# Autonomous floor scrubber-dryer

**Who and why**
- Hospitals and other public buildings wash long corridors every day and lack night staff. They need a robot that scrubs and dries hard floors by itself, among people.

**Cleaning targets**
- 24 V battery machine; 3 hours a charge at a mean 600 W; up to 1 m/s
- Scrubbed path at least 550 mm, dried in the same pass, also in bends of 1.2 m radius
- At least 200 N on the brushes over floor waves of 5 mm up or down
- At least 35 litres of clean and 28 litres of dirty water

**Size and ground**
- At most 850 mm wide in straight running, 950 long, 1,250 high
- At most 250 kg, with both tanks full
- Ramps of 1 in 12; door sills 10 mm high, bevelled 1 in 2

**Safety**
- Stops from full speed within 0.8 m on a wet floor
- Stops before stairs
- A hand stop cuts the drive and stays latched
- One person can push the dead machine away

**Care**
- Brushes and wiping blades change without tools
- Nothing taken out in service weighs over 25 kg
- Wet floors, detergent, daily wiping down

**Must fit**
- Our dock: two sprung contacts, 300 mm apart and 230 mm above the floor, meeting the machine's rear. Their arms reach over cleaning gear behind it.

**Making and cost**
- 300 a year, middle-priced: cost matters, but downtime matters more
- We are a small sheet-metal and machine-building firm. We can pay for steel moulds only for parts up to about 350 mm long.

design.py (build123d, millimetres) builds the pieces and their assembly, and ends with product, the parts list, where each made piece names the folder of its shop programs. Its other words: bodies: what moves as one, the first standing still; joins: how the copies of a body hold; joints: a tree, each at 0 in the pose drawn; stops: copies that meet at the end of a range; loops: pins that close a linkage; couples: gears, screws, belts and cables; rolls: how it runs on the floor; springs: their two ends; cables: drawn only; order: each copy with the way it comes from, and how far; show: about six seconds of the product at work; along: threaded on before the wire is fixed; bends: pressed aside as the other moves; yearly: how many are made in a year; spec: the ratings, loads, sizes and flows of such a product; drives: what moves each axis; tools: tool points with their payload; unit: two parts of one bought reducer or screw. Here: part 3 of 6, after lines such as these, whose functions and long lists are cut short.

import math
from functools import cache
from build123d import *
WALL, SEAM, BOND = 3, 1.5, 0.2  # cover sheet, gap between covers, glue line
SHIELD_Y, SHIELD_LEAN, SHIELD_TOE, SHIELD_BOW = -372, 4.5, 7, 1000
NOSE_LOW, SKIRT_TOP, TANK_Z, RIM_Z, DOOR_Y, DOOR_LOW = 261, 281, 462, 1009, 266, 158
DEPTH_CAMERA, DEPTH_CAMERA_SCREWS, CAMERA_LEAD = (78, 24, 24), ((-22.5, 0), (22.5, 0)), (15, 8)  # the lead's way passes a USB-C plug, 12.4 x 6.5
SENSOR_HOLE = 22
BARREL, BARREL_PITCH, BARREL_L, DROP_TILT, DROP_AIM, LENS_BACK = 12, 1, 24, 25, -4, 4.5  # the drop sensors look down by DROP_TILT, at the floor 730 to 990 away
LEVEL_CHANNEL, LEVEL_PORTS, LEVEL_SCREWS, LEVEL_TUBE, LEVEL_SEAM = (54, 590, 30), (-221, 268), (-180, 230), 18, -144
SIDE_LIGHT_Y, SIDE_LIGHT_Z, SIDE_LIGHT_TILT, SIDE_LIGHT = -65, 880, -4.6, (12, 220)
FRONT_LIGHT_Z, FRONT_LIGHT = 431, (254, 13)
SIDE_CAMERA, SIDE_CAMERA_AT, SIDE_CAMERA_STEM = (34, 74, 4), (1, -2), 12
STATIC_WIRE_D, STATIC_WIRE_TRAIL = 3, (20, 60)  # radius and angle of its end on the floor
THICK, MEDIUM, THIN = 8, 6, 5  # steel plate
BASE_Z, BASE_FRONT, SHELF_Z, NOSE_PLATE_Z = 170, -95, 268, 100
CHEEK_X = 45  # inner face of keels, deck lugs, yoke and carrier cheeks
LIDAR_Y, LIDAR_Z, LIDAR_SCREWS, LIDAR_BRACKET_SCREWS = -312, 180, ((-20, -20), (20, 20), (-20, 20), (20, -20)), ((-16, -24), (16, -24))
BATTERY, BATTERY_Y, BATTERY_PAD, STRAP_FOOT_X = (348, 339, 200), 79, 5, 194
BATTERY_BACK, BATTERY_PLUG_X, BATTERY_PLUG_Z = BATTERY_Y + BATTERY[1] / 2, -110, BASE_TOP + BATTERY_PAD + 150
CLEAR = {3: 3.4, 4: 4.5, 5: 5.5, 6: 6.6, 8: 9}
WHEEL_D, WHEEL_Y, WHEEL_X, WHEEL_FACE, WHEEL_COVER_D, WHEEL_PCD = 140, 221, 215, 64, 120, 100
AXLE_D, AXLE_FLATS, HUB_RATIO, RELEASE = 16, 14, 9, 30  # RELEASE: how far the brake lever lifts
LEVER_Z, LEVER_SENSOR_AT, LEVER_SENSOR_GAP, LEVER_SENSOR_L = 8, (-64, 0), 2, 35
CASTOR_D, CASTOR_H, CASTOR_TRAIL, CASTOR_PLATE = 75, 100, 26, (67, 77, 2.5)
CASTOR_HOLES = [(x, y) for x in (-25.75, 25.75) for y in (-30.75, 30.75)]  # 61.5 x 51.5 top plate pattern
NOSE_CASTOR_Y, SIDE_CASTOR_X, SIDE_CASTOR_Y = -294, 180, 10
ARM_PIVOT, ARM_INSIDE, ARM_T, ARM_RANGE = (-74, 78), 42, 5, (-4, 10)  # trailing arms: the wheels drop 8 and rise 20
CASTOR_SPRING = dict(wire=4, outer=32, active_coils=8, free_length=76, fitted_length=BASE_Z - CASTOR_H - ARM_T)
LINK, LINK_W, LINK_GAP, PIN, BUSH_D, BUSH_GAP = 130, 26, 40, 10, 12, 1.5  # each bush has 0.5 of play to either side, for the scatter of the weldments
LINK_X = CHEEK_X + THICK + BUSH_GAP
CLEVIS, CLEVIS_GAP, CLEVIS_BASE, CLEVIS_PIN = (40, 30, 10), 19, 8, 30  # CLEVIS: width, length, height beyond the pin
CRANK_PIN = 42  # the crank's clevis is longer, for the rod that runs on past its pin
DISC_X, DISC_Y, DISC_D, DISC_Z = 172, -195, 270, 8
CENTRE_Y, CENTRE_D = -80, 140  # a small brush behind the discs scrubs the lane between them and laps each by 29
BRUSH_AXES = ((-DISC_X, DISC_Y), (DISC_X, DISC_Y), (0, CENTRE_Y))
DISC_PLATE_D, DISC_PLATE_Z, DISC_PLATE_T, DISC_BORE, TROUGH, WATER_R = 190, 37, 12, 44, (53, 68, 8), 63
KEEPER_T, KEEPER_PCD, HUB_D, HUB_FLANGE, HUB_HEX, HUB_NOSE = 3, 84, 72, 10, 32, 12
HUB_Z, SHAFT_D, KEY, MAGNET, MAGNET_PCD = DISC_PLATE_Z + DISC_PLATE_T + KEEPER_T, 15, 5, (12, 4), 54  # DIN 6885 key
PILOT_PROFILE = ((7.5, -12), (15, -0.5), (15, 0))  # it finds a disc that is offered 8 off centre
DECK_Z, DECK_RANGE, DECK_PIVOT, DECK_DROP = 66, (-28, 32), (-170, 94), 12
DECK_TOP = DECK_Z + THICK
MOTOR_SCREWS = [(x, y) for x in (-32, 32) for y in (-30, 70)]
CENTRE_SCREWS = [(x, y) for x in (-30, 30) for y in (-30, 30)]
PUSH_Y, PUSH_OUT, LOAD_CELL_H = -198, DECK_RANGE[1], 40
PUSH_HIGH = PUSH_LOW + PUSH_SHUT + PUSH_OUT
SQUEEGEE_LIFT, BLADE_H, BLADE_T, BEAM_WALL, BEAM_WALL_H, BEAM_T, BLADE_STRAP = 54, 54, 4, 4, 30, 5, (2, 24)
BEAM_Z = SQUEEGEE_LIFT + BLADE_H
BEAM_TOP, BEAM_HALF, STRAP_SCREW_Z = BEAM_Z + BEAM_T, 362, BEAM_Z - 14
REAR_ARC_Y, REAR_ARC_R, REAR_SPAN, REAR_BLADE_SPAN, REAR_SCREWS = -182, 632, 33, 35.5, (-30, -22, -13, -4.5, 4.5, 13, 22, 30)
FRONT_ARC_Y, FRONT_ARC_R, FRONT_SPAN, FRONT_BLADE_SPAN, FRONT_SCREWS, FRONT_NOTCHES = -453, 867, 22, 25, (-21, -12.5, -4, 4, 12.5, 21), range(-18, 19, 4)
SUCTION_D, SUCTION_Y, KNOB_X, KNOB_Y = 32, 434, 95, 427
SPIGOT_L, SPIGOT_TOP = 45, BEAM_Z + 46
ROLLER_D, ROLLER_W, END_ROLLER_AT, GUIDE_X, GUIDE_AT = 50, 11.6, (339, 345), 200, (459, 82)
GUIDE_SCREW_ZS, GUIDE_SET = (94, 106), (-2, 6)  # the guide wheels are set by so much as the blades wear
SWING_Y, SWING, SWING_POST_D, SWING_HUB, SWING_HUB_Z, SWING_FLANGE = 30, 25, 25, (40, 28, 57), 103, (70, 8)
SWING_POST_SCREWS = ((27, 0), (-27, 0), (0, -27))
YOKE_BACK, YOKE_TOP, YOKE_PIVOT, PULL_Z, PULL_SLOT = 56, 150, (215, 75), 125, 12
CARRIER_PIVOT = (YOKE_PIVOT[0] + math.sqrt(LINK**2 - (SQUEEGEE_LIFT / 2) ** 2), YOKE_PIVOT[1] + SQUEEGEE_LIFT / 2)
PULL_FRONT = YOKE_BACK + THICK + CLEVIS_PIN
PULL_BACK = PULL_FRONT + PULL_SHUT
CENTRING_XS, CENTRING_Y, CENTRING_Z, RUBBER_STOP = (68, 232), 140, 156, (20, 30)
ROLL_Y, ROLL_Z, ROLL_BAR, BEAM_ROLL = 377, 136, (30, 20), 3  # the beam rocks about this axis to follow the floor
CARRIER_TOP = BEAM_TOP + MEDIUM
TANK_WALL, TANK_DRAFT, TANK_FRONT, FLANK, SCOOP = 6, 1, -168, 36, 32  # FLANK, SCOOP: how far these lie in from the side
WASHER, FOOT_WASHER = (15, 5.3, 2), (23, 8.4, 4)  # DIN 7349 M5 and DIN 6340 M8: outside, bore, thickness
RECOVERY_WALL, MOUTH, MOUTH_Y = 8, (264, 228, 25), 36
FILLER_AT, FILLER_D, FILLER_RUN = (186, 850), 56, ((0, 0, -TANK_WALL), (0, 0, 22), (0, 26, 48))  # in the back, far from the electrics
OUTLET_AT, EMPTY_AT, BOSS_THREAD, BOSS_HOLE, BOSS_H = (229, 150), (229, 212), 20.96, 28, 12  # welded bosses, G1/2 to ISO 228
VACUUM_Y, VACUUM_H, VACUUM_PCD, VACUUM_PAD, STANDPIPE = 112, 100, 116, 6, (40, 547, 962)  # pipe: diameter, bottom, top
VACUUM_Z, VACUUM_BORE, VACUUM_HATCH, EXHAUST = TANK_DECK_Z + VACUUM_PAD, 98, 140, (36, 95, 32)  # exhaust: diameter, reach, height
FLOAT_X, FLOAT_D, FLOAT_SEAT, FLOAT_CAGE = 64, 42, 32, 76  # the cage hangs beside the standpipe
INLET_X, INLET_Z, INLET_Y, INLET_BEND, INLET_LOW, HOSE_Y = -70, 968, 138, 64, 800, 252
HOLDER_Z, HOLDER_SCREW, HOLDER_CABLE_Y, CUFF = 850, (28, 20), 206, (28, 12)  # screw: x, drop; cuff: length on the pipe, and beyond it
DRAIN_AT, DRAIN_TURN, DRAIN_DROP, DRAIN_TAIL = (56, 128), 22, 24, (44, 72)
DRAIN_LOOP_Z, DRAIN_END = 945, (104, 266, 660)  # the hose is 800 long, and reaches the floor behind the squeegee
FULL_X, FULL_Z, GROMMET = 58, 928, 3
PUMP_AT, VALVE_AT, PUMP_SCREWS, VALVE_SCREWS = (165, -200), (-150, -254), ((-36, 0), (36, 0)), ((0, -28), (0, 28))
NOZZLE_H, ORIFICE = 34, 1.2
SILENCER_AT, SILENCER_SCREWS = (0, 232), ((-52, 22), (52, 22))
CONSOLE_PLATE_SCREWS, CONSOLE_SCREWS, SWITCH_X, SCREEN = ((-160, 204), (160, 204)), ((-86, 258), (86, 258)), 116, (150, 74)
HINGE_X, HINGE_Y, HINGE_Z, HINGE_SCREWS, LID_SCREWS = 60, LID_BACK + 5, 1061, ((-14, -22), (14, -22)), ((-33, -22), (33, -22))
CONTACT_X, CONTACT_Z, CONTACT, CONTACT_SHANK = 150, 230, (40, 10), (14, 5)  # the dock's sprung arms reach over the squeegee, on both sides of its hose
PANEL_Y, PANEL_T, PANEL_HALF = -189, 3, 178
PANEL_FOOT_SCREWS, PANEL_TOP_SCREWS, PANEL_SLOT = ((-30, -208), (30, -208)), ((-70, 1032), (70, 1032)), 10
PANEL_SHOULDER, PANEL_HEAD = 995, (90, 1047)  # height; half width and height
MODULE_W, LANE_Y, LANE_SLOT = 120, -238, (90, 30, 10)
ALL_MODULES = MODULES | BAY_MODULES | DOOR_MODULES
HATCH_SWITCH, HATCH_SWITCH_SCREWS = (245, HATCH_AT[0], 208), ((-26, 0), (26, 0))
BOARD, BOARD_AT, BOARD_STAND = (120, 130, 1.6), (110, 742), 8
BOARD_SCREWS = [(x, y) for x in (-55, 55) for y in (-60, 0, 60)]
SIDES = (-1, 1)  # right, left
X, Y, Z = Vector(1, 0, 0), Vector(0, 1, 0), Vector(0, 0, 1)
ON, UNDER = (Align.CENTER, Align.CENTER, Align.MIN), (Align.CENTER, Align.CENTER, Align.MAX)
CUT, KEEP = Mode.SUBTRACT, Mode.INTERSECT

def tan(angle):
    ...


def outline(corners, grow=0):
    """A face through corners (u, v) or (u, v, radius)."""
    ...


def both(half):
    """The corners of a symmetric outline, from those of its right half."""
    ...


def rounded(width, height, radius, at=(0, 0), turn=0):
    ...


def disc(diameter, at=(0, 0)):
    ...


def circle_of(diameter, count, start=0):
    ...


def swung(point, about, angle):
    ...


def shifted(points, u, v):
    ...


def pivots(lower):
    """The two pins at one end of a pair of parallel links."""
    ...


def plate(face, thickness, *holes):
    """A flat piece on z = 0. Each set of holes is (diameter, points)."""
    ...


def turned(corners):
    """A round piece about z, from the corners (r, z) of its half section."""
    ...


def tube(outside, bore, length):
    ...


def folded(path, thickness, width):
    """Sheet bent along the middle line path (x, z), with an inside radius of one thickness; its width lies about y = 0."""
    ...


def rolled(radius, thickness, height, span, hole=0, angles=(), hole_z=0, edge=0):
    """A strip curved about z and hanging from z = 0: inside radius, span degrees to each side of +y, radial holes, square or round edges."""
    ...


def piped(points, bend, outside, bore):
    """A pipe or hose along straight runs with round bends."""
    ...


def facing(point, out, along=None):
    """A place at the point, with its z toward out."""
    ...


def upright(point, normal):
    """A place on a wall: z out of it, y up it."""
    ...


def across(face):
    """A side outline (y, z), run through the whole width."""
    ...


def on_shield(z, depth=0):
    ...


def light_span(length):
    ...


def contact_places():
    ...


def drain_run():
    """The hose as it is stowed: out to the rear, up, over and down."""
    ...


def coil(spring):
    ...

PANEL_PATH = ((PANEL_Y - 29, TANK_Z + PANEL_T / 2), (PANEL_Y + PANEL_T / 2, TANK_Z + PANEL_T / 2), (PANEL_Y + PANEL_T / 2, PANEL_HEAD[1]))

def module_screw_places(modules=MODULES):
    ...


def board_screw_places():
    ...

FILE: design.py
def make_electronics_panel():
    """It stands on the tank deck, and the splash guard steadies its head through upright slots; x runs to the rear."""
    with BuildPart() as panel:
        add(folded(PANEL_PATH, PANEL_T, 2 * PANEL_HALF))
        add(across(outline(both([(PANEL_HALF, TANK_Z), (PANEL_HALF, PANEL_SHOULDER, 10), (*PANEL_HEAD, 10)]))), mode=KEEP)
        with BuildSketch(Plane.YZ.offset(PANEL_Y)):
            with Locations(*PANEL_TOP_SCREWS):
                SlotCenterToCenter(PANEL_SLOT, 6, rotation=90)
        extrude(amount=PANEL_T, mode=CUT)
        with Locations(*[(y, x, TANK_Z) for x, y in PANEL_FOOT_SCREWS]):
            Cylinder(CLEAR[6] / 2, 10, mode=CUT)
        with Locations(*[Rot(0, 0, -90) * place for place in module_screw_places() + board_screw_places()]):
            Cylinder(1.5, 10, mode=CUT)
    return panel.part


# ---- Running gear
def make_wheel_cover():
    with BuildPart() as cover:
        Cylinder(WHEEL_COVER_D / 2, WALL, align=ON)
        with Locations((0, 0, WALL)):
            with Locations(*circle_of(WHEEL_PCD, 6, 30)):
                CounterSinkHole(CLEAR[3] / 2, 3.4, counter_sink_angle=90)  # ISO 10642 M3
    return cover.part


ARM_HORN = swung((4, BASE_Z), ARM_PIVOT, -ARM_RANGE[1])
DROOPED_HORN_Y = swung(ARM_HORN, ARM_PIVOT, ARM_RANGE[0])[0]
ARM_STOPS = both([(-SIDE_CASTOR_X - ARM_INSIDE - ARM_T / 2, DROOPED_HORN_Y + RUBBER_STOP[0] / 2)])


def make_castor_arm():
    """The castor's seat; its cut width spaces the cheeks."""
    return plate(outline(both([(ARM_INSIDE, s * 44) for s in SIDES])), ARM_T, (CLEAR[8], CASTOR_HOLES))


def make_arm_cheek():
    """Its horn meets the base plate at the top of the travel, and a rubber stop at the bottom."""
    (y, z), back = ARM_PIVOT, SIDE_CASTOR_Y + 44
    horn = [(*swung((DROOPED_HORN_Y, 106), ARM_PIVOT, -ARM_RANGE[0]), 8), ARM_HORN, swung((-12, BASE_Z), ARM_PIVOT, -ARM_RANGE[1])]
    corners = [(y - 14, z + 16, 12), (y - 14, z - 14, 12), (y + 16, z - 14, 20), (-30, 92, 20), (back, 92, 4), (back, 113, 4), *horn]
    return plate(outline(corners), ARM_T, (BUSH_D, [ARM_PIVOT]))


def make_castor_spring():
    return coil(CASTOR_SPRING)


# ---- Links and brush deck
def make_link():
    with BuildSketch() as face:
        with Locations((LINK / 2, 0)):
            SlotCenterToCenter(LINK, LINK_W)
    return plate(face.sketch, THICK, (BUSH_D, [(0, 0), (LINK, 0)]))


def make_clevis(pin=CLEVIS_PIN):
    width, length, height = *CLEVIS[:2], pin + CLEVIS[2]
    with BuildPart() as clevis:
        Box(width, length, height, align=ON)
        with Locations((0, 0, CLEVIS_BASE)):
            Box(CLEVIS_GAP, length, height, align=ON, mode=CUT)
        Hole(CLEAR[8] / 2)
        with Locations(facing((0, 0, pin), X)):
            Cylinder(PIN / 2, width, align=ON, mode=CUT)  # ISO 7379 shoulder screw 10, M8
            Cylinder(4, width, align=UNDER, mode=CUT)
    return clevis.part


def make_deck_plate():
    wing = [(75, -216, 20), (115, -245, 20), (252, -245, 40), (252, -150, 30), (222, -104, 12), (118, -104, 12), (80, -146, 20)]
    face = outline(both([*wing, (39, -146, 6), (39, CENTRE_Y + 39, 9)]))
    return plate(face, THICK, (40.4, BRUSH_AXES), (CLEAR[6], motor_screw_points()), (8, [(0, PUSH_Y)]), (10, both([(DISC_X + WATER_R, DISC_Y)])))


def motor_screw_points():
    return [point for axis, pattern in zip(BRUSH_AXES, (MOTOR_SCREWS, MOTOR_SCREWS, CENTRE_SCREWS)) for point in shifted(pattern, *axis)]


def make_deck_lug():
    return plate(outline(both([(14, DECK_TOP - DECK_PIVOT[1]), (14, LINK_GAP + 14, 12)])), THICK, (8, pivots((0, 0))))


def hub_hexagon(play=0):
    with BuildSketch() as face:
        RegularPolygon(HUB_HEX / 2 + play, 6, major_radius=False)
        fillet(face.vertices(), 2 + play)
    return face.sketch


def make_disc_hub():
    with BuildPart() as hub:
        Cylinder(HUB_D / 2, HUB_FLANGE, align=ON)
        chamfer(hub.edges().sort_by(Axis.Z)[0], 0.5)
        extrude(hub_hexagon(), amount=-HUB_NOSE)
        Hole(SHAFT_D / 2)
        Box(SHAFT_D / 2 + 2.3, KEY, 60, align=(Align.MIN, Align.CENTER, Align.CENTER), mode=CUT)  # DIN 6885 keyway
        with Locations(*circle_of(MAGNET_PCD, 3, 30)):
            Cylinder(MAGNET[0] / 2 + 0.05, MAGNET[1], align=ON, mode=CUT)
        add(turned([(15, -HUB_NOSE), (20, -HUB_NOSE), (20, 5 - HUB_NOSE)]), mode=CUT)  # lead-in
    return hub.part


def make_hub_pilot():
    """It holds the hub on its shaft, and leads the disc onto the hexagon."""
    tip = PILOT_PROFILE[0][1]
    return turned([(CLEAR[6] / 2, 0), (CLEAR[6] / 2, tip + 3.45), (6.75, tip), *PILOT_PROFILE])  # ISO 10642 M6


def make_disc_keeper():
    """Magnetic stainless steel: the hub's magnets hold it up and its hexagon drives it."""
    return plate(disc(98) - hub_hexagon(0.2), KEEPER_T, (CLEAR[4], circle_of(KEEPER_PCD, 3)))


def make_disc_plate():
    inner, outer, depth = TROUGH
    with BuildPart() as part:
        add(plate(disc(DISC_PLATE_D), DISC_PLATE_T, (DISC_BORE, [(0, 0)]), (CLEAR[4], circle_of(KEEPER_PCD, 3)), (8, circle_of(2 * WATER_R, 6, 30))))
        with Locations((0, 0, DISC_PLATE_T - depth)):
            add(tube(2 * outer, 2 * inner, depth), mode=CUT)
    return part.part


# ---- Squeegee
SWING_POST_END = SWING_HUB_Z - 1.55 - BASE_Z
SWING_POST_PROFILE = ((SWING_POST_D / 2 - 1, SWING_POST_END), (SWING_POST_D / 2 - 0.02, SWING_POST_END + 1), (SWING_POST_D / 2 - 0.02, -SWING_FLANGE[1]),
                      (SWING_FLANGE[0] / 2 - 0.5, -SWING_FLANGE[1]), (SWING_FLANGE[0] / 2, 0.5 - SWING_FLANGE[1]), (SWING_FLANGE[0] / 2, 0))


def make_swing_post():
    with BuildPart() as post:
        add(turned([(0, SWING_POST_END + 24), (3.4, SWING_POST_END + 22), (3.4, SWING_POST_END + 18), (4, SWING_POST_END + 18), (4, SWING_POST_END), *SWING_POST_PROFILE, (0, 0)]))
        with Locations(*SWING_POST_SCREWS):
            Hole(CLEAR[6] / 2)
    return post.part


SWING_HUB_PROFILE = ((SWING_HUB[0] / 2 - 0.5, SWING_HUB[2]), (SWING_HUB[0] / 2, SWING_HUB[2] - 0.5), (SWING_HUB[0] / 2, 0))


def make_swing_hub():
    return turned([(SWING_HUB[1] / 2, 0), (SWING_HUB[1] / 2, SWING_HUB[2]), *SWING_HUB_PROFILE])


def make_yoke_plate():
    return plate(outline(both([(CHEEK_X, 2), (CHEEK_X, YOKE_BACK)])), MEDIUM, (SWING_HUB[0] + 0.3, [(0, SWING_Y)]))


def make_yoke_back():
    return plate(outline(both([(CHEEK_X, 106), (CHEEK_X, YOKE_TOP)])), THICK, (8, [(0, PULL_Z)]))


def make_spring_lug():
    """Welded outside a yoke cheek; x points outward from the spring's pin."""
    root = CHEEK_X + THICK - CENTRING_XS[0]
    return plate(outline([(root, -18), (11, -11, 9), (11, 11, 9), (root, 18)]), THICK, (8, [(0, 0)]))


def make_yoke_cheek():
    y, z = YOKE_PIVOT
    corners = [(2, 102, 4), (130, 102, 30), (y - 20, z - 14, 12), (y + 14, z - 14, 12), (y + 14, z + 60, 12), (CENTRING_Y + 10, YOKE_TOP + 10, 20), (2, YOKE_TOP + 10, 4)]
    return plate(outline(corners), THICK, (8, pivots(YOKE_PIVOT)), (22, [(PULL_FRONT, PULL_Z)]))


def make_lift_crank():
    """Welded between the lower links; the actuator pulls on its upright."""
    return plate(outline(both([(LINK_X, 83), (LINK_X, 101), (22, 103, 6), (22, PULL_Z + 17, 5)])), THICK, (8, [(0, PULL_Z)]))


def make_carrier_cheek():
    """The carrier plate meets its lower edge at the end of the beam's roll."""
    (y, z), back = CARRIER_PIVOT, ROLL_Y + ROLL_BAR[0] / 2 + 6
    stop = CARRIER_TOP + (CHEEK_X + THICK) * tan(BEAM_ROLL)
    corners = [(y - 14, z - 14, 12), (y + 14, z - 14, 12), (y + 14, stop, 2), (back, stop, 2), (back, z + 54, 8), (y - 14, z + 54, 12)]
    return plate(outline(corners), THICK, (8, pivots(CARRIER_PIVOT)))


def make_roll_bar():
    """Welded between the carrier's cheeks, which it spaces; it lies along z, and the roll pins go into it along x."""
    with BuildPart() as bar:
        Box(*ROLL_BAR, 2 * CHEEK_X)
        Cylinder(4, ROLL_BAR[0], rotation=(0, 90, 0), mode=CUT)
    return bar.part


def make_roll_lug():
    return plate(outline(both([(24, CARRIER_TOP - ROLL_Z), (12, 13, 10)])), THICK, (BUSH_D, [(0, 0)]))

def make_carrier_plate():
    """Its slots are open to the rear, so that a snagged squeegee pulls out from under its knobs."""
    with BuildSketch() as face:
        add(outline(both([(32, ROLL_Y - 31, 5), (32, ROLL_Y - 15, 4), (56, ROLL_Y - 15, 6), (120, 414, 12), (120, 442, 6)])))
        with Locations((0, SUCTION_Y + 20)):
            SlotCenterToCenter(40, 48, rotation=90, mode=CUT)
        with Locations(*both([(KNOB_X, KNOB_Y + 20)])):
            SlotCenterToCenter(40, CLEAR[8], rotation=90, mode=CUT)
    return plate(face.sketch, MEDIUM)


def make_beam_top():
    reach = BLADE_T + BLADE_STRAP[0]
    with BuildSketch() as face:
        with Locations((0, 400)):
            Rectangle(2 * BEAM_HALF, 200)
        add(disc(2 * (REAR_ARC_R + BEAM_WALL + reach), (0, REAR_ARC_Y)), mode=KEEP)
        add(disc(2 * (FRONT_ARC_R - reach - 2), (0, FRONT_ARC_Y)), mode=CUT)
        fillet(face.vertices(), 5)
    return plate(face.sketch, BEAM_T, (SUCTION_D + 0.3, [(0, SUCTION_Y)]), (CLEAR[8], both([(KNOB_X, KNOB_Y)])), (5, both([END_ROLLER_AT])))


STRAP_HOLE_Z = STRAP_SCREW_Z - BEAM_Z
STRAP_EDGE_R = 0.5  # round-edged strip, as the straps are handled at every blade change
STRIPS = {  # inside radius, thickness, height, half span
    "rear wall": (REAR_ARC_R, BEAM_WALL, BEAM_WALL_H, REAR_SPAN),
    "rear blade": (REAR_ARC_R + BEAM_WALL, BLADE_T, BLADE_H, REAR_BLADE_SPAN),
    "rear strap": (REAR_ARC_R + BEAM_WALL + BLADE_T, *BLADE_STRAP, REAR_SPAN),
    "front wall": (FRONT_ARC_R, BEAM_WALL, BEAM_WALL_H, FRONT_SPAN),
    "front blade": (FRONT_ARC_R - BLADE_T, BLADE_T, BLADE_H, FRONT_BLADE_SPAN),
    "front strap": (FRONT_ARC_R - BLADE_T - BLADE_STRAP[0], *BLADE_STRAP, FRONT_SPAN),
}
NOTCH = (6, 8)


def make_beam_rear_wall():
    return rolled(*STRIPS["rear wall"], 4, REAR_SCREWS, STRAP_HOLE_Z)


def make_beam_front_wall():
    return rolled(*STRIPS["front wall"], 4, FRONT_SCREWS, STRAP_HOLE_Z)


def make_rear_blade():
    return rolled(*STRIPS["rear blade"], 5, REAR_SCREWS, STRAP_HOLE_Z)


def make_front_blade():
    with BuildPart() as blade:
        add(rolled(*STRIPS["front blade"], 5, FRONT_SCREWS, STRAP_HOLE_Z))
        with Locations(*[Rot(0, 0, angle) * Pos(0, FRONT_ARC_R, -BLADE_H) for angle in FRONT_NOTCHES]):
            Box(NOTCH[0], 20, NOTCH[1], align=ON, mode=CUT)  # they let the water in
    return blade.part


def make_rear_strap():
    return rolled(*STRIPS["rear strap"], CLEAR[5], REAR_SCREWS, STRAP_HOLE_Z, STRAP_EDGE_R)


def make_front_strap():
    return rolled(*STRIPS["front strap"], CLEAR[5], FRONT_SCREWS, STRAP_HOLE_Z, STRAP_EDGE_R)


def make_guide_lug():
    y, (low, high) = GUIDE_AT[0], map(sum, zip(GUIDE_SCREW_ZS, GUIDE_SET))
    with BuildSketch() as face:
        add(outline([(394, BEAM_TOP), (y - 24, BEAM_TOP, 3), (y - 10, low - 10, 6), (y + 10, low - 10, 6), (y + 10, BEAM_TOP + 10, 10), (394, BEAM_TOP + 10, 6)]))
        with Locations((y, (low + high) / 2)):
            SlotCenterToCenter(high - low, CLEAR[5], rotation=90, mode=CUT)
    return plate(face.sketch, BEAM_T)


def make_guide_slider():
    """It carries a guide wheel; two screws clamp it at any height in the lug's slot."""
    y, z = GUIDE_AT
    return plate(rounded(20, GUIDE_SCREW_ZS[1] - z + 18, 6, (y, (z + GUIDE_SCREW_ZS[1]) / 2)), BEAM_T, (5, [(y, height) for height in (z, *GUIDE_SCREW_ZS)]))


ROLLER_PROFILE = ((ROLLER_D / 2 - 1.5, ROLLER_W), (ROLLER_D / 2, ROLLER_W - 1.5), (ROLLER_D / 2, 0))


def make_squeegee_roller():
    return turned([(3.05, 0), (3.05, ROLLER_W), *ROLLER_PROFILE])


# ---- Standard parts
PITCH = {3: 0.5, 4: 0.7, 5: 0.8, 6: 1, 8: 1.25, 10: 1, 12: 1.75, 16: 1.5, BOSS_THREAD: 1.814, 22: 1.5, FILLER_D: 4}
BUTTON_HEADS = {3: (5.7, 1.65, 2), 4: (7.6, 2.2, 2.5), 5: (9.5, 2.75, 3), 6: (10.5, 3.3, 4), 8: (14, 4.4, 5)}  # diameter, height, key


def socketed(corners, key, top, depth):
    with BuildPart() as screw:
        add(turned(corners))
        with BuildSketch(Plane.XY.offset(top)):
            RegularPolygon(key / 2, 6, major_radius=False)
        extrude(amount=-depth, mode=CUT)
    return screw.part


@cache
def make_screw(standard, size, length):
    """ISO 7380 button head or ISO 10642 countersunk."""
    head, height, key = BUTTON_HEADS[size]
    shank = [(0, -length), (size / 2 - 0.4, -length), (size / 2, 0.4 - length)]
    if standard == "ISO10642":
        return socketed([*shank, (size / 2, -0.62 * size), (1.12 * size, 0), (0, 0)], key, 0, 0.4 * size)
    dome = [(head / 2, 0), (head / 2, 0.15 * height), (0.4 * head, 0.6 * height), (0.62 * key, height), (0, height)]
    return socketed([*shank, (size / 2, 0), *dome], key, height, 0.6 * height)


@cache
def make_shoulder_screw(shoulder, length, short_thread=None):
    """ISO 7379, or the like with a short thread; the shoulder seats on z = 0."""
    size, thread, head, height, key = SHOULDER_SCREWS[shoulder]
    radius, top, thread = shoulder / 2 - 0.015, length + height, short_thread or thread
    return socketed([(0, -thread), (size / 2, -thread), (size / 2, 0), (radius, 0), (radius, length), (head / 2, length), (head / 2, top), (0, top)], key, top, 3)


SHOULDER_SCREWS = {6: (5, 9.5, 10, 4.5, 3), 10: (8, 13, 16, 7, 5)}  # thread, its length, head, its height, key


@cache
def make_flanged_bush(bore, outside, length, flange, thickness):
    """The flange seats on z = 0."""
    inside, end = bore / 2 + 0.02, thickness - length
    return turned([(inside, end), (outside / 2 - 0.3, end), (outside / 2, end + 0.8), (outside / 2, 0), (flange / 2, 0), (flange / 2, thickness), (inside + 0.5, thickness), (inside, thickness - 0.5)])


@cache
def make_insert(size, outside, length):
    """Threaded inside and out. It lies flush, so that the screwed piece bears on the brass and not on the plastic."""
    return turned([(size / 2, -length), (outside / 2 - 0.7, -length), (outside / 2, 0.7 - length), (outside / 2, 0), (size / 2, 0)])


def make_console_insert():
    return turned([(0, -14), (3.6, -14), (4, -12), (4, 0), (2.5, 0), (2.5, -12.5), (0, -12.5)])


def hexagon(flats):
    with BuildSketch() as face:
        RegularPolygon(flats / 2, 6, major_radius=False)
    return face.sketch


def make_weld_nut(size):
    flats, height = {5: (10, 4), 8: (14, 6.5)}[size]  # DIN 929
    return plate(hexagon(flats), height, (size, [(0, 0)]))


def make_axle_nut():
    return plate(hexagon(24), 8, (AXLE_D, [(0, 0)]))


def make_sensor_nut():
    return plate(hexagon(18), 6, (BARREL, [(0, 0)]))  # ISO 4035 M12 x 1


def make_module_nut():
    return plate(hexagon(5.5), 4, (3, [(0, 0)]))  # ISO 10511 M3


def make_key():
    """DIN 6885 A 5 x 5 x 18, in the brush shaft's coordinates."""
    with BuildPart() as key:
        with BuildSketch(Plane.YZ.offset(SHAFT_D / 2 - 3)):
            with Locations((0, HUB_Z - DECK_TOP - 1)):
                SlotOverall(18, KEY, rotation=90)
        extrude(amount=KEY)
    return key.part


# ---- Bought units
def make_wheel_stator():
    """Axle and housing of the hub gear motor, with its wound stack (64 bore, 24 long) and ring gear; the shoulder seats on z = 0."""
    outside = [(AXLE_D / 2, -24), (AXLE_D / 2, 0), (22, 0), (22, 2), (48, 2), (48, 7.9), (45, 7.9), (45, 12.1), (48, 12.1), (48, 19), (45, 19), (45, 58)]
    with BuildPart() as stator:
        add(turned([(4, -24), *outside, (40, 58), (40, 46), (32, 46), (32, 22), (42, 22), (42, 5), (4, 5)]))
        with Locations(*[(s * (AXLE_FLATS / 2 + 2), 0, 0) for s in SIDES]):
            Box(4, 20, 24, align=UNDER, mode=CUT)
    return stator.part


def make_wheel_rotor():
    """Brake hub, magnets and sun gear: 1.8 N m, which is 12 kPa in the air gap."""
    return turned([(0, 6), (6.97, 6), (6.97, 22.2), (31.6, 22.2), (31.6, 46), (5, 46), (5, 57), (0, 57)])


def make_brake_lever():
    """A cam ring that holds the brake off while its lever, behind the tyre, is up. Its flag faces the sensor only while the lever is down."""
    return plate(disc(102) + rounded(44, 12, 5, (64, 0)) + rounded(26, 14, 3, (LEVER_SENSOR_AT[0] + 7, 0)), 4, (90.1, [(0, 0)]))


def make_static_wire():
    """It is longer than the way to the floor, so its end trails there and drains the charge that the brushes raise."""
    bend, angle = STATIC_WIRE_TRAIL
    knee = (0, BASE_Z - (bend + STATIC_WIRE_D / 2) * math.sin(math.radians(angle)))
    with BuildPart() as wire:
        with BuildLine(Plane.YZ) as run:
            Line((0, 0), knee)
            JernArc(knee, (0, 1), bend, angle)
        with BuildSketch():
            Circle(STATIC_WIRE_D / 2)
        sweep(path=run.wire())
        add(turned([(0, -7), (2.5, -7), (2.5, 22), (0, 22)]))
        extrude(hexagon(8), amount=5)
    return wire.part


def make_wheel_drum():
    with BuildPart() as drum:
        add(turned([(53, 19), (61, 19), (61, WHEEL_FACE), (0, WHEEL_FACE), (0, 59), (46, 59), (46, 54), (53, 54)]))
        with Locations(*[(x, y, WHEEL_FACE) for x, y in circle_of(WHEEL_PCD, 6, 30)]):
            Cylinder(1.5, 8, align=UNDER, mode=CUT)
    return drum.part


def make_tyre():
    return turned([(61, 18), (WHEEL_D / 2, 18, 6), (WHEEL_D / 2, WHEEL_FACE + 2, 6), (61, WHEEL_FACE + 2)])


@cache
def make_castor_plate():
    width, length, thickness = CASTOR_PLATE
    with BuildPart() as part:
        with Locations((0, 0, -thickness)):
            add(plate(rounded(width, length, 6), thickness, (8.6, CASTOR_HOLES)))
        add(turned([(0, -thickness), (18, -thickness), (23, -6.9), (5, -6.9), (5, -14.1), (8, -14.1), (6, -16.5), (0, -16.5)]))  # upper race and king pin
    return part.part


CASTOR_AXLE = (CASTOR_TRAIL, CASTOR_D / 2 - CASTOR_H)


@cache
def make_castor_fork():
    y, z = CASTOR_AXLE
    with BuildPart() as fork:
        add(folded(both([(17.25, z - 12), (17.25, -12.75)]), 2.5, 100))
        add(across(outline([(-24, -10), (24, -10), (y + 12, z - 10, 8), (y - 8, z - 10, 8), (-24, -20)])), mode=KEEP)
        add(turned([(0, -7), (23, -7), (25, -11.5), (0, -11.5)]))  # lower race
        Cylinder(5.05, 40, mode=CUT)
        with Locations(facing((0, y, z), X)):
            Cylinder(4, 46)
            with Locations((0, 0, -23), (0, 0, 18.5)):
                add(plate(hexagon(13), 4.5))
    return fork.part


@cache
def make_castor_wheel():
    half = [(4.05, 15.8), (9, 15.8), (9, 6), (26, 6), (28, 12.5), (CASTOR_D / 2, 12.5, 5)]
    return turned([*half, *((c[0], -c[1], *c[2:]) for c in reversed(half))])


@cache
def make_actuator_case(shut):
    """The rear pin lies along x through the origin; the motor lies beside the tube, toward +y."""
    with BuildPart() as case:
        with BuildSketch(Plane.YZ):
            add(outline(both([(11, -11, 10), (11, 14)])))
            Circle(PIN / 2 + 0.03, mode=CUT)
        extrude(amount=9.25, both=True)
        with BuildSketch(Plane.XY.offset(14)):
            add(rounded(40, 76, 18, (0, 18)))
        extrude(amount=29)
        with Locations((0, 0, 43)):
            add(tube(30, 18.6, shut - 63))
            with Locations((0, 36)):
                Cylinder(18, 62, align=ON)
    return case.part


@cache
def make_actuator_rod(shut, slot=0):
    """Its pin lies along x through the origin; a slotted eye lets the rod run on past the pin."""
    with BuildPart() as rod:
        with Locations((0, 0, 11)):
            Cylinder(9.25, 11 + shut - 43, align=UNDER)
        with BuildSketch(Plane.YZ):
            Circle(PIN / 2 + 0.03)
            if slot:
                with Locations((0, -slot / 2)):
                    SlotCenterToCenter(slot, PIN + 0.06, rotation=90)
        extrude(amount=15, both=True, mode=CUT)
    return rod.part


def make_load_cell():
    return turned([(4, 0), (17, 0), (17, 8), (14, 10), (14, 30), (17, 32), (17, LOAD_CELL_H), (4, LOAD_CELL_H), (4, 15), (0, 15), (0, 13), (4, 13)])


@cache
def make_buffer(diameter, height):
    return turned([(0, -6), (3, -6), (3, 0), (diameter / 2, 0), (diameter / 2, height, 2), (0, height)])


def make_centring_spring():
    length = CENTRING_XS[1] - CENTRING_XS[0]
    with BuildPart() as spring:
        with Locations(facing((18, 0, 0), X)):
            add(tube(24, 18, length - 36))
        for end in (Location(), Pos(length, 0) * Rot(0, 0, 180)):
            with Locations(end * Pos(0, 0, -1.5)):
                add(plate(disc(16) + outline([(0, 5), (21, 8.6), (21, 11.6), (0, 7.9)]), 3, (PIN, [(0, 0)])))  # eye
    return spring.part


def make_thumb_screw():
    return turned([(0, -10), (2, -10), (2, 0), (8, 0), (8, 3.5, 0.5), (0, 3.5)])  # DIN 653 M4 x 10


def make_brush_motor():
    """Two helical stages in a flat case, the motor standing behind the output."""
    with BuildPart() as motor:
        extrude(rounded(90, 134, 20, (0, 22)), amount=45)
        with Locations((0, 45, 45)):
            add(turned([(0, 0), (42, 0), (42, 8), (40, 8), (40, 72), (42, 72), (42, 85, 4), (0, 85)]))
        Cylinder(20, 5, align=UNDER)  # pilot with the lip seal
        with Locations((0, 0, 35)):
            Cylinder(10.03, 50, align=UNDER, mode=CUT)
        with Locations(*MOTOR_SCREWS):
            Cylinder(3, 14, align=ON, mode=CUT)
    return motor.part


def make_centre_motor():
    """A low worm box, its motor lying toward the nose."""
    with BuildPart() as motor:
        extrude(rounded(74, 74, 8), amount=16)
        extrude(rounded(58, 62, 12), amount=48)
        with Locations(facing((0, -30, 25), -Y)):
            Cylinder(21, 66, align=ON)
        Cylinder(20, 5, align=UNDER)  # pilot with the lip seal
        with Locations((0, 0, 35)):
            Cylinder(10.03, 50, align=UNDER, mode=CUT)
        with Locations(*CENTRE_SCREWS):
            Cylinder(3, 14, align=ON, mode=CUT)
    return motor.part


SHAFT_SHOULDER, SHAFT_END = HUB_Z + HUB_FLANGE - DECK_TOP, HUB_Z - HUB_NOSE + 0.5 - DECK_TOP


def make_brush_shaft():
    with BuildPart() as shaft:
        add(turned([(0, 34.9), (10, 34.9), (10, SHAFT_SHOULDER), (SHAFT_D / 2 - 0.01, SHAFT_SHOULDER), (SHAFT_D / 2 - 0.01, SHAFT_END + 0.5), (7, SHAFT_END),
                    (3, SHAFT_END), (3, SHAFT_END + 16), (0, SHAFT_END + 16)]))
        add(make_key(), mode=CUT)
    return shaft.part


def make_bristle_ring():
    height = DISC_PLATE_Z - DISC_Z
    with BuildPart() as ring:
        add(turned([(30, height), (DISC_PLATE_D / 2, height), (DISC_D / 2, 3), (DISC_D / 2 - 2, 0), (84, 0), (70, height - 10), (30, height - 10)]))
        with Locations(*circle_of(2 * WATER_R, 6, 30)):
            Hole(4)
        with Locations(*circle_of(KEEPER_PCD, 3)):
            Hole(2)
    return ring.part


CENTRE_BRUSH_H = HUB_Z - KEEPER_T - DISC_Z


def make_centre_brush():
    """It works in the water that the two discs sweep inward."""
    top, rim = CENTRE_BRUSH_H, CENTRE_D / 2
    with BuildPart() as brush:
        add(turned([(DISC_BORE / 2, top), (54, top), (54, top - 18), (rim, 3), (rim - 2, 0), (30, 0), (28, top - 22), (DISC_BORE / 2, top - 22)]))
        with Locations(*circle_of(KEEPER_PCD, 3)):
            Hole(2)
    return brush.part


def make_nozzle():
    """Its check valve keeps the hose full, and the two equal orifices share the water between the discs."""
    with BuildPart() as nozzle:
        add(turned([(ORIFICE / 2, -9), (5, -9), (5, 0), (4, 0), (4, NOZZLE_H - 8), (4.6, NOZZLE_H - 8), (3.8, NOZZLE_H), (2.5, NOZZLE_H), (2.5, -6), (ORIFICE / 2, -7)]))
        add(plate(hexagon(14), NOZZLE_H - 18, (5, [(0, 0)])))  # the valve's ball and spring lie in here
    return nozzle.part


def make_star_knob():
    with BuildPart() as knob:
        add(turned([(0, -16), (4, -16), (4, 0), (9, 0), (9, 13), (20, 15), (20, 25, 3), (0, 25)]))
        with PolarLocations(22, 7):
            Cylinder(6, 30, align=ON, mode=CUT)
    return knob.part


def make_battery():
    width, length, height = BATTERY
    with BuildPart() as battery:
        Box(width, length, height, align=ON)
        fillet(battery.edges(), 6)
        with Locations((BATTERY_PLUG_X, length / 2 + 8, 150)):
            Box(48, 16, 36)  # keyed power plug
        with Locations((0, length / 2 + 10, 110)):
            Box(130, 20, 16)  # grip
            with Locations((0, -3)):
                Box(106, 14, 16, mode=CUT)
    return battery.part


def make_module(name):
    """A boxed unit with two ears, and its keyed sockets toward +x."""
    _, _, height, depth, fins = ALL_MODULES[name]
    with BuildPart() as module:
        add(plate(rounded(MODULE_W - 16, height + 26, 4), 2, (CLEAR[3], [(s * 40, s * (height / 2 + 7)) for s in SIDES])))
        extrude(rounded(MODULE_W, height, 4), amount=depth)
        with Locations((MODULE_W / 2 + 4, 0, 16)):
            Box(8, height - 10, 16)
        if fins:
            with Locations((0, 0, depth)):
                with GridLocations(1, 10, 1, fins):
                    Box(MODULE_W, 6, 16, mode=CUT)
    return module.part


def make_controller_board():
    width, height, thickness = BOARD
    return plate(rounded(width, height, 3), thickness, (3.2, BOARD_SCREWS))


def make_standoff():
    with BuildPart() as standoff:
        extrude(hexagon(5.5), amount=BOARD_STAND)
        Cylinder(1.5, 5, align=UNDER)
        with Locations((0, 0, BOARD_STAND)):
            Cylinder(1.5, 6, align=UNDER, mode=CUT)
    return standoff.part


def make_lidar():
    with BuildPart() as lidar:
        extrude(rounded(52, 52, 5), amount=26)
        add(turned([(0, 26), (23, 26), (23, 34), (0, 34)]))
        with Locations(*LIDAR_SCREWS):
            Cylinder(1.5, 7, align=ON, mode=CUT)
    return lidar.part


def make_lidar_window():
    return turned([(0, 34), (17, 34), (17, 68, 3), (0, 68)])


def make_depth_camera():
    width, height, depth = DEPTH_CAMERA
    with BuildPart() as camera:
        extrude(rounded(width, height, 7), amount=-depth)
        with Locations((-25, 0), (0, 0), (25, 0)):
            Cylinder(4.5, 1, mode=CUT)
        with Locations(*[(x, y, -depth) for x, y in DEPTH_CAMERA_SCREWS]):
            Cylinder(1.5, 9, align=ON, mode=CUT)
    return camera.part


def make_side_camera():
    width, length, depth = SIDE_CAMERA
    with BuildPart() as camera:
        extrude(rounded(width, length, 7), amount=depth, taper=15)
        Cylinder(SIDE_CAMERA_STEM / 2 - 0.05, 10, align=UNDER)
        with Locations(*[(0, s * 20, depth) for s in SIDES]):
            Cylinder(5, 1, mode=CUT)
    return camera.part


def sensor_stem(length=16):
    return [(0, -length), (SENSOR_HOLE / 2 - 0.05, -length), (SENSOR_HOLE / 2 - 0.05, 0.05)]


def make_colour_camera():
    return turned([*sensor_stem(), (26, 0.05), (25, 2), (13, 2.5), (10, 0.5), (7, 0.5), (4, 2.2), (0, 2.6)])


def make_ultrasonic_sensor():
    return turned([*sensor_stem(), (13, 0.05), (12.5, 1.5), (9, 1.5), (8, 0.5), (0, 0.5)])


def make_antenna_dome():
    return turned([*sensor_stem(), (22, 0.05), (22, 24, 20), (0, 24)])


@cache
def make_barrel_sensor(length):
    """Its face lies on z = 0."""
    return turned([(0, -length), (BARREL / 2, -length), (BARREL / 2, 0), (4.5, 0), (4, -0.5), (0, -0.5)])


def make_screen():
    with BuildPart() as screen:
        extrude(rounded(*SCREEN, 4), amount=2)
        Box(SCREEN[0] - 14, SCREEN[1] - 14, 10, align=UNDER)
    return screen.part


def make_stop_button():
    return turned([(0, -24), (11, -24), (11, 0), (14.75, 0), (14.75, 8), (9, 8), (9, 13), (20, 13), (20, 24, 7), (0, 24)])


def make_key_switch():
    with BuildPart() as switch:
        add(turned([(0, -24), (11, -24), (11, 0), (14.75, 0), (13, 8), (0, 8)]))
        with Locations((0, 0, 8)):
            Box(2, 9, 6, mode=CUT)
    return switch.part


def flanged_unit(nose):
    """Screwed behind its plate, which lies on z = 0."""
    with BuildPart() as unit:
        extrude(rounded(66, 44, 8), amount=-36)
        Cylinder(17, nose, align=ON)
        with Locations(*HATCH_SWITCH_SCREWS):
            Cylinder(2, 10, align=UNDER, mode=CUT)
    return unit.part


def make_main_switch():
    with BuildPart() as switch:
        add(flanged_unit(12))
        extrude(rounded(32, 9, 3), amount=28)
    return switch.part


def make_charging_socket():
    with BuildPart() as inlet:
        add(flanged_unit(24))
        with BuildSketch(Plane.XY.offset(24)):
            add(disc(26) - rounded(4, 8, 1, (0, 13)))  # keyed
        extrude(amount=-16, mode=CUT)
    return inlet.part


def make_ring_terminal():
    with BuildPart() as terminal:
        add(plate(disc(11) + rounded(5, 14, 1, (0, -9)), 0.8, (6.5, [(0, 0)])))
        with Locations(facing((0, -13, 2.5), -Y)):
            Cylinder(2.4, 9, align=ON)
    return terminal.part


def hinge_leaf(side, knuckles, pin):
    """One leaf of a lid hinge, about its axis x; side is -1 toward the lid."""
    with BuildPart() as leaf:
        with Locations((0, side * 3, -6)):
            Box(50 if side > 0 else 82, 4, 24, align=UNDER)
        for x, width in knuckles:
            with Locations((x, 0, 0)):
                Cylinder(4.9, width, rotation=(0, 90, 0))
                with Locations((0, side * 2.9, 0)):
                    Box(width, 3.8, 7, align=UNDER)
                if side < 0:  # a heel, which lands on the edge of the other leaf
                    Box(width, 6, 8, align=(Align.CENTER, Align.MIN, Align.MIN))
        Cylinder(pin / 2, 50, rotation=(0, 90, 0), mode=Mode.ADD if side > 0 else CUT)
        with Locations(*[facing((u, side * 3 + 2, v), Y) for u, v in (HINGE_SCREWS if side > 0 else LID_SCREWS)]):
            if side > 0:
                Hole(2.5)
            else:
                CounterSinkHole(CLEAR[5] / 2, 5.6, counter_sink_angle=90)
    return leaf.part


def make_vacuum_motor():
    """The fan housing stands on z = 0, the motor hangs below it."""
    with BuildPart() as motor:
        add(turned([(0, -72), (45, -72, 8), (45, 0), (66, 0), (66, 70, 12), (27, 72), (27, VACUUM_H), (23, VACUUM_H), (23, 80), (18, 80), (18, 50), (0, 50)]))
        with Locations(facing((0, *EXHAUST[1:]), Y)):
            Cylinder(EXHAUST[0] / 2, 40, align=UNDER)
            Cylinder(EXHAUST[0] / 2 - 2, 40, align=UNDER, mode=CUT)
        with Locations(*circle_of(VACUUM_PCD, 3, 90)):
            Cylinder(2.5, 12, align=ON, mode=CUT)
    return motor.part


def make_silencer():
    """Shut underneath; its tail pipe blows the wet air out behind the rear door."""
    with BuildPart() as box:
        add(plate(rounded(124, 24, 6, (0, 22)), 3, (CLEAR[5], SILENCER_SCREWS)))
        extrude(rounded(84, 80, 10), amount=70)
        with Locations(facing((0, 20, 28), Y)):
            Cylinder(18, 80, align=ON)
            Cylinder(16, 80, align=ON, mode=CUT)
        with BuildSketch(Plane.XY.offset(10)):
            RectangleRounded(64, 60, 6)
        extrude(amount=50, mode=CUT)
        with Locations(facing((0, -20, VACUUM_Z + EXHAUST[2] - TANK_Z), -Y)):
            Cylinder(EXHAUST[0] / 2 + 0.1, 30, align=ON, mode=CUT)
    return box.part


def make_float_cage():
    """A return head on the standpipe, whose top is z = 0. Its mouth faces down over the cage, so that rising water lifts the ball onto it."""
    with BuildPart() as cage:
        extrude(rounded(FLOAT_X + 54, 54, 26, (FLOAT_X / 2, 0)), amount=35)
        with BuildSketch(Plane.XY.offset(3)):
            add(rounded(FLOAT_X + 48, 48, 23, (FLOAT_X / 2, 0)))
        extrude(amount=29, mode=CUT)
        Cylinder(STANDPIPE[0] / 2 - 2, 3, align=ON, mode=CUT)
        with Locations((0, 0, -24)):
            add(tube(STANDPIPE[0] + 7, STANDPIPE[0] + 0.1, 24))
        with Locations((FLOAT_X, 0, 0)):
            Cylinder(FLOAT_SEAT / 2, 3, align=ON, mode=CUT)
            add(turned([(0, -FLOAT_CAGE - 3), (26, -FLOAT_CAGE - 3, 4), (26, 0), (23, 0), (23, -FLOAT_CAGE), (0, -FLOAT_CAGE)]))
        with Locations((FLOAT_X, 0, -FLOAT_CAGE - 1)):
            with PolarLocations(24, 10):
                Box(10, 9, FLOAT_CAGE - 5, align=ON, mode=CUT)
    return cage.part


FLOAT_AT = (FLOAT_X, VACUUM_Y, STANDPIPE[2] - FLOAT_CAGE + FLOAT_D / 2)
FLOAT_RISE = round(FLOAT_CAGE - FLOAT_D / 2 - math.sqrt(FLOAT_D**2 - FLOAT_SEAT**2) / 2, 2)


def make_float_ball():
    with BuildPart() as ball:
        Sphere(FLOAT_D / 2)
    return ball.part


def make_tank_boss():
    """Its flange is spin-welded to the tank on z = 0."""
    return turned([(BOSS_THREAD / 2, -TANK_WALL), (BOSS_HOLE / 2, -TANK_WALL), (BOSS_HOLE / 2, 0), (21, 0), (21, 4), (17, 4), (17, BOSS_H), (BOSS_THREAD / 2, BOSS_H)])


def make_drain_elbow():
    """Its flange is welded under the tank on z = 0, and nothing of it stands above the floor inside."""
    with BuildPart() as elbow:
        add(piped(((0, 0, RECOVERY_WALL - 2), (0, 0, -DRAIN_DROP), (0, DRAIN_TAIL[1], -DRAIN_DROP)), 18, SUCTION_D, SUCTION_D - 6))
        with Locations((0, 0, -4)):
            add(tube(46, SUCTION_D - 2, 4))
        with Locations(facing((0, DRAIN_TAIL[1], -DRAIN_DROP), -Y)):
            add(turned([(15, 0), (16.6, 7), (15, 7)]))  # barb
    return elbow.part


FILLER_MOUTH = facing(FILLER_RUN[2], Vector(FILLER_RUN[2]) - Vector(FILLER_RUN[1]), X)


def make_filler_neck():
    """Its flange is welded to the tank on z = 0; y is up."""
    with BuildPart() as neck:
        add(piped(FILLER_RUN, 32, FILLER_D, FILLER_D - 6))
        add(tube(FILLER_D + 14, FILLER_D - 2, 4))
    return neck.part


def make_outlet_valve():
    """Ball valve and strainer bowl in line; it screws into its boss up to z = 0."""
    with BuildPart() as valve:
        add(turned([(6, 14), (BOSS_THREAD / 2, 14), (BOSS_THREAD / 2, 0), (17, 0), (17, -10), (13, -10), (13, -40), (21, -40), (21, -95, 8), (0, -95), (0, -60), (6, -60)]))
        with Locations((20, 0, -24)):
            Box(16, 36, 8)
        with Locations(facing((0, 0, -52), -Y)):
            Cylinder(4.5, 36, align=ON)
            Cylinder(3, 36, align=ON, mode=CUT)
    return valve.part


def make_level_switch(stem, seat):
    return turned([(0, seat - 39), (8, seat - 39), (8, seat - 16), (stem / 2, seat - 14), (stem / 2, seat), (15, seat), (15, seat + 6), (5, seat + 6), (5, seat + 10), (0, seat + 10)])


def make_pump():
    with BuildPart() as pump:
        add(plate(rounded(88, 50, 6), 3, (CLEAR[5], PUMP_SCREWS)))
        Box(36, 44, 14, align=ON)
        with Locations((0, 0, 36)):
            Cylinder(26, 76, rotation=(90, 0, 0))
            with Locations((0, -54)):
                Box(60, 36, 60)
                Cylinder(4.5, 46, align=ON)
                Cylinder(4.5, 46, align=ON, rotation=(0, -90, 0))
    return pump.part


def make_water_valve():
    """One inlet toward +x, two outlets upward."""
    with BuildPart() as valve:
        add(plate(rounded(30, 72, 5), 3, (CLEAR[5], VALVE_SCREWS)))
        Box(76, 30, 32, align=ON)
        with Locations((18, 0, 32)):
            Box(30, 28, 34, align=ON)
        with Locations((-10, 0, 32), (-28, 0, 32)):
            Cylinder(4.5, 16, align=ON)
        with Locations(facing((38, 0, 18), X)):
            Cylinder(4.5, 16, align=ON)
    return valve.part


def make_level_tube():
    low, high = LEVEL_PORTS
    with BuildPart() as level:
        add(piped(((0, low, -11), (0, low, 19), (0, high, 19), (0, high, -11)), 11, LEVEL_TUBE, LEVEL_TUBE - 5))
        with Locations(facing((0, high - 12, 19), -Y)):
            add(tube(LEVEL_TUBE + 3, LEVEL_TUBE - 1, 42))  # cuff
    return level.part


def make_drain_hose():
    with BuildPart() as hose:
        add(piped(drain_run(), 46, SUCTION_D + 6, SUCTION_D - 0.4))
        with Locations(DRAIN_END):
            Cylinder(22, 22)  # cap
    return hose.part


@cache
def make_grommet(size):
    """Drawn free: the pipe of that size squeezes it into its hole."""
    bore, seat = size / 2 - 0.5, size / 2 + GROMMET + 0.2
    return turned([(bore, -10), (seat - 1, -10), (seat, -7), (seat, 0.1), (seat + 3, 0.1), (seat + 3, 4), (bore + 1, 4), (bore, 3)])


def make_lane_grommet():
    width, length, corner = LANE_SLOT
    with BuildPart() as grommet:
        for grow, height in ((0.2, -THIN - 2), (3, 2)):
            extrude(rounded(width + 2 * grow, length + 2 * grow, corner + grow) - rounded(width - 3, length - 3, corner - 1.5), amount=height, dir=Z)
    return grommet.part


def make_hose_cuff():
    """Drawn free; the pipe ends at z = 0 and the hose leaves toward +z."""
    (on, beyond), bore = CUFF, SUCTION_D / 2 - 0.5
    return turned([(bore + 1, -on), (bore + 5, -on), (bore + 5, beyond), (bore, beyond), (bore, 2 - on)])


def make_hose_clip(bore):
    with BuildPart() as clip:
        add(tube(bore + 1.6, bore, 9))
        with Locations((0, bore / 2 + 4.5, 4.5)):
            Cylinder(4, 20, rotation=(0, 90, 0))  # worm housing
    return clip.part


def make_switch_nut():
    return plate(hexagon(27), 5, (22, [(0, 0)]))


def make_side_led_strip():
    return plate(rounded(5, SIDE_LIGHT[1] - 16, 1), 2)


def make_front_led_strip():
    return rolled(SHIELD_BOW - 2, 2, 5, light_span(FRONT_LIGHT[0] - 16))


def make_clinch_nut():
    return turned([(2.5, -0.9), (3.2, -0.9), (3.2, 0), (4.35, 0), (4.35, 2), (2.5, 2)])


def make_filler_cap():
    """It screws down onto the neck's mouth at z = 0."""
    with BuildPart() as cap:
        add(turned([(0, 3), (32, 3, 2), (32, -14), (FILLER_D / 2, -14), (FILLER_D / 2, 0), (0, 0)]))
        with PolarLocations(34, 12):
            Cylinder(3.5, 40, mode=CUT)  # finger flutes
    return cap.part


# ---- Where the copies stand. Pairs are listed right, then left.
HOME = [Location()]
WHEELS = [facing((s * WHEEL_X, WHEEL_Y, WHEEL_D / 2), X * s, Y) for s in SIDES]
ARMS = [s * SIDE_CASTOR_X for s in SIDES]
CASTORS = [*(Pos(x, SIDE_CASTOR_Y, CASTOR_H) for x in ARMS), Pos(0, NOSE_CASTOR_Y, CASTOR_H)]
BRUSHES = [Pos(x, y, 0) for x, y in BRUSH_AXES]
DISCS = BRUSHES[:2]
CLEVISES = [Pos(0, PUSH_Y, DECK_TOP), facing((0, PUSH_Y, PUSH_HIGH + CLEVIS_PIN), -Z, X), facing((0, PULL_FRONT - CLEVIS_PIN, PULL_Z), Y, X), facing((0, PULL_BACK + CRANK_PIN, PULL_Z), -Y, X)]
CUFFS = [facing((INLET_X, HOSE_Y, INLET_LOW), -Z, -X), Pos(0, SUCTION_Y, SPIGOT_TOP)]
ROLLERS = [*(Pos(s * END_ROLLER_AT[0], END_ROLLER_AT[1], BEAM_TOP) for s in SIDES), *(facing((s * (GUIDE_X + 2 * BEAM_T), *GUIDE_AT), X * s) for s in SIDES)]
ROLL_PINS = [upright((0, ROLL_Y + s * ROLL_BAR[0] / 2, ROLL_Z), Y * s) for s in SIDES]
HATCH_UNITS = [upright((s * HATCH_SWITCH[0], *HATCH_SWITCH[1:]), X * s) for s in SIDES]
TO_REAR = Rot(0, 0, 90)


def lengthwise(x, y=0, z=0):
    """A plate that stands fore and aft, from x toward +x."""
    return Plane.YZ.offset(x).location * Pos(y, z)


def paired(inside, thickness, y=0, z=0):
    return [lengthwise(-inside - thickness, y, z), lengthwise(inside, y, z)]


def below(points, z):
    return [facing((x, y, z), -Z, X) for x, y in points]


def above(points, z):
    return [Pos(x, y, z) for x, y in points]


def raised(places, height):
    return [place * Pos(0, 0, height) for place in places]

def link_places(front, back):
    slope = math.degrees(math.atan2(back[1] - front[1], back[0] - front[0]))
    return [place * Pos(*pin) * Rot(0, 0, slope) for place in paired(LINK_X, THICK) for pin in pivots(front)]


def bush_places(front, back):
    return [facing((s * LINK_X, *pin), X * -s) for s in SIDES for ends in zip(pivots(front), pivots(back)) for pin in ends]


def pivot_places(lower):
    return [facing((s * (CHEEK_X + THICK), *pin), X * s) for s in SIDES for pin in pivots(lower)]


def strap_screw_places(centre, radius, angles, out):
    return [Pos(0, centre, STRAP_SCREW_Z) * Rot(0, 0, angle) * facing((0, radius, 0), out) for angle in angles]


def with_mirror(place):
    left, flip = Plane(place), lambda v: Vector(-v.X, v.Y, v.Z)
    return [facing(flip(left.origin), flip(left.z_dir), flip(left.x_dir)), place]


def behind_contacts(stack):
    """On the end of each contact's shank, so far into the stack that its screw clamps."""
    return [place * Rot(180, 0, 0) * Pos(0, 0, CONTACT_SHANK[1] + stack) for place in contact_places()]


def front_light_place(height):
    return on_shield(FRONT_LIGHT_Z, WALL + BOND) * facing((0, height / 2, 0.1 - SHIELD_BOW), Y, -X)


WASHERS = {f"{name} screw": f"{name} washer" for name in ("Level middle", "Band", "Vacuum plate")}


def tank_screw(name, grip, inserts):
    grip += WASHER[2] * (name in WASHERS)
    return "ISO7380", 5, min((12, 20, 25, 30, 40), key=lambda n: abs(n - grip - 9.5)), raised(inserts, grip)
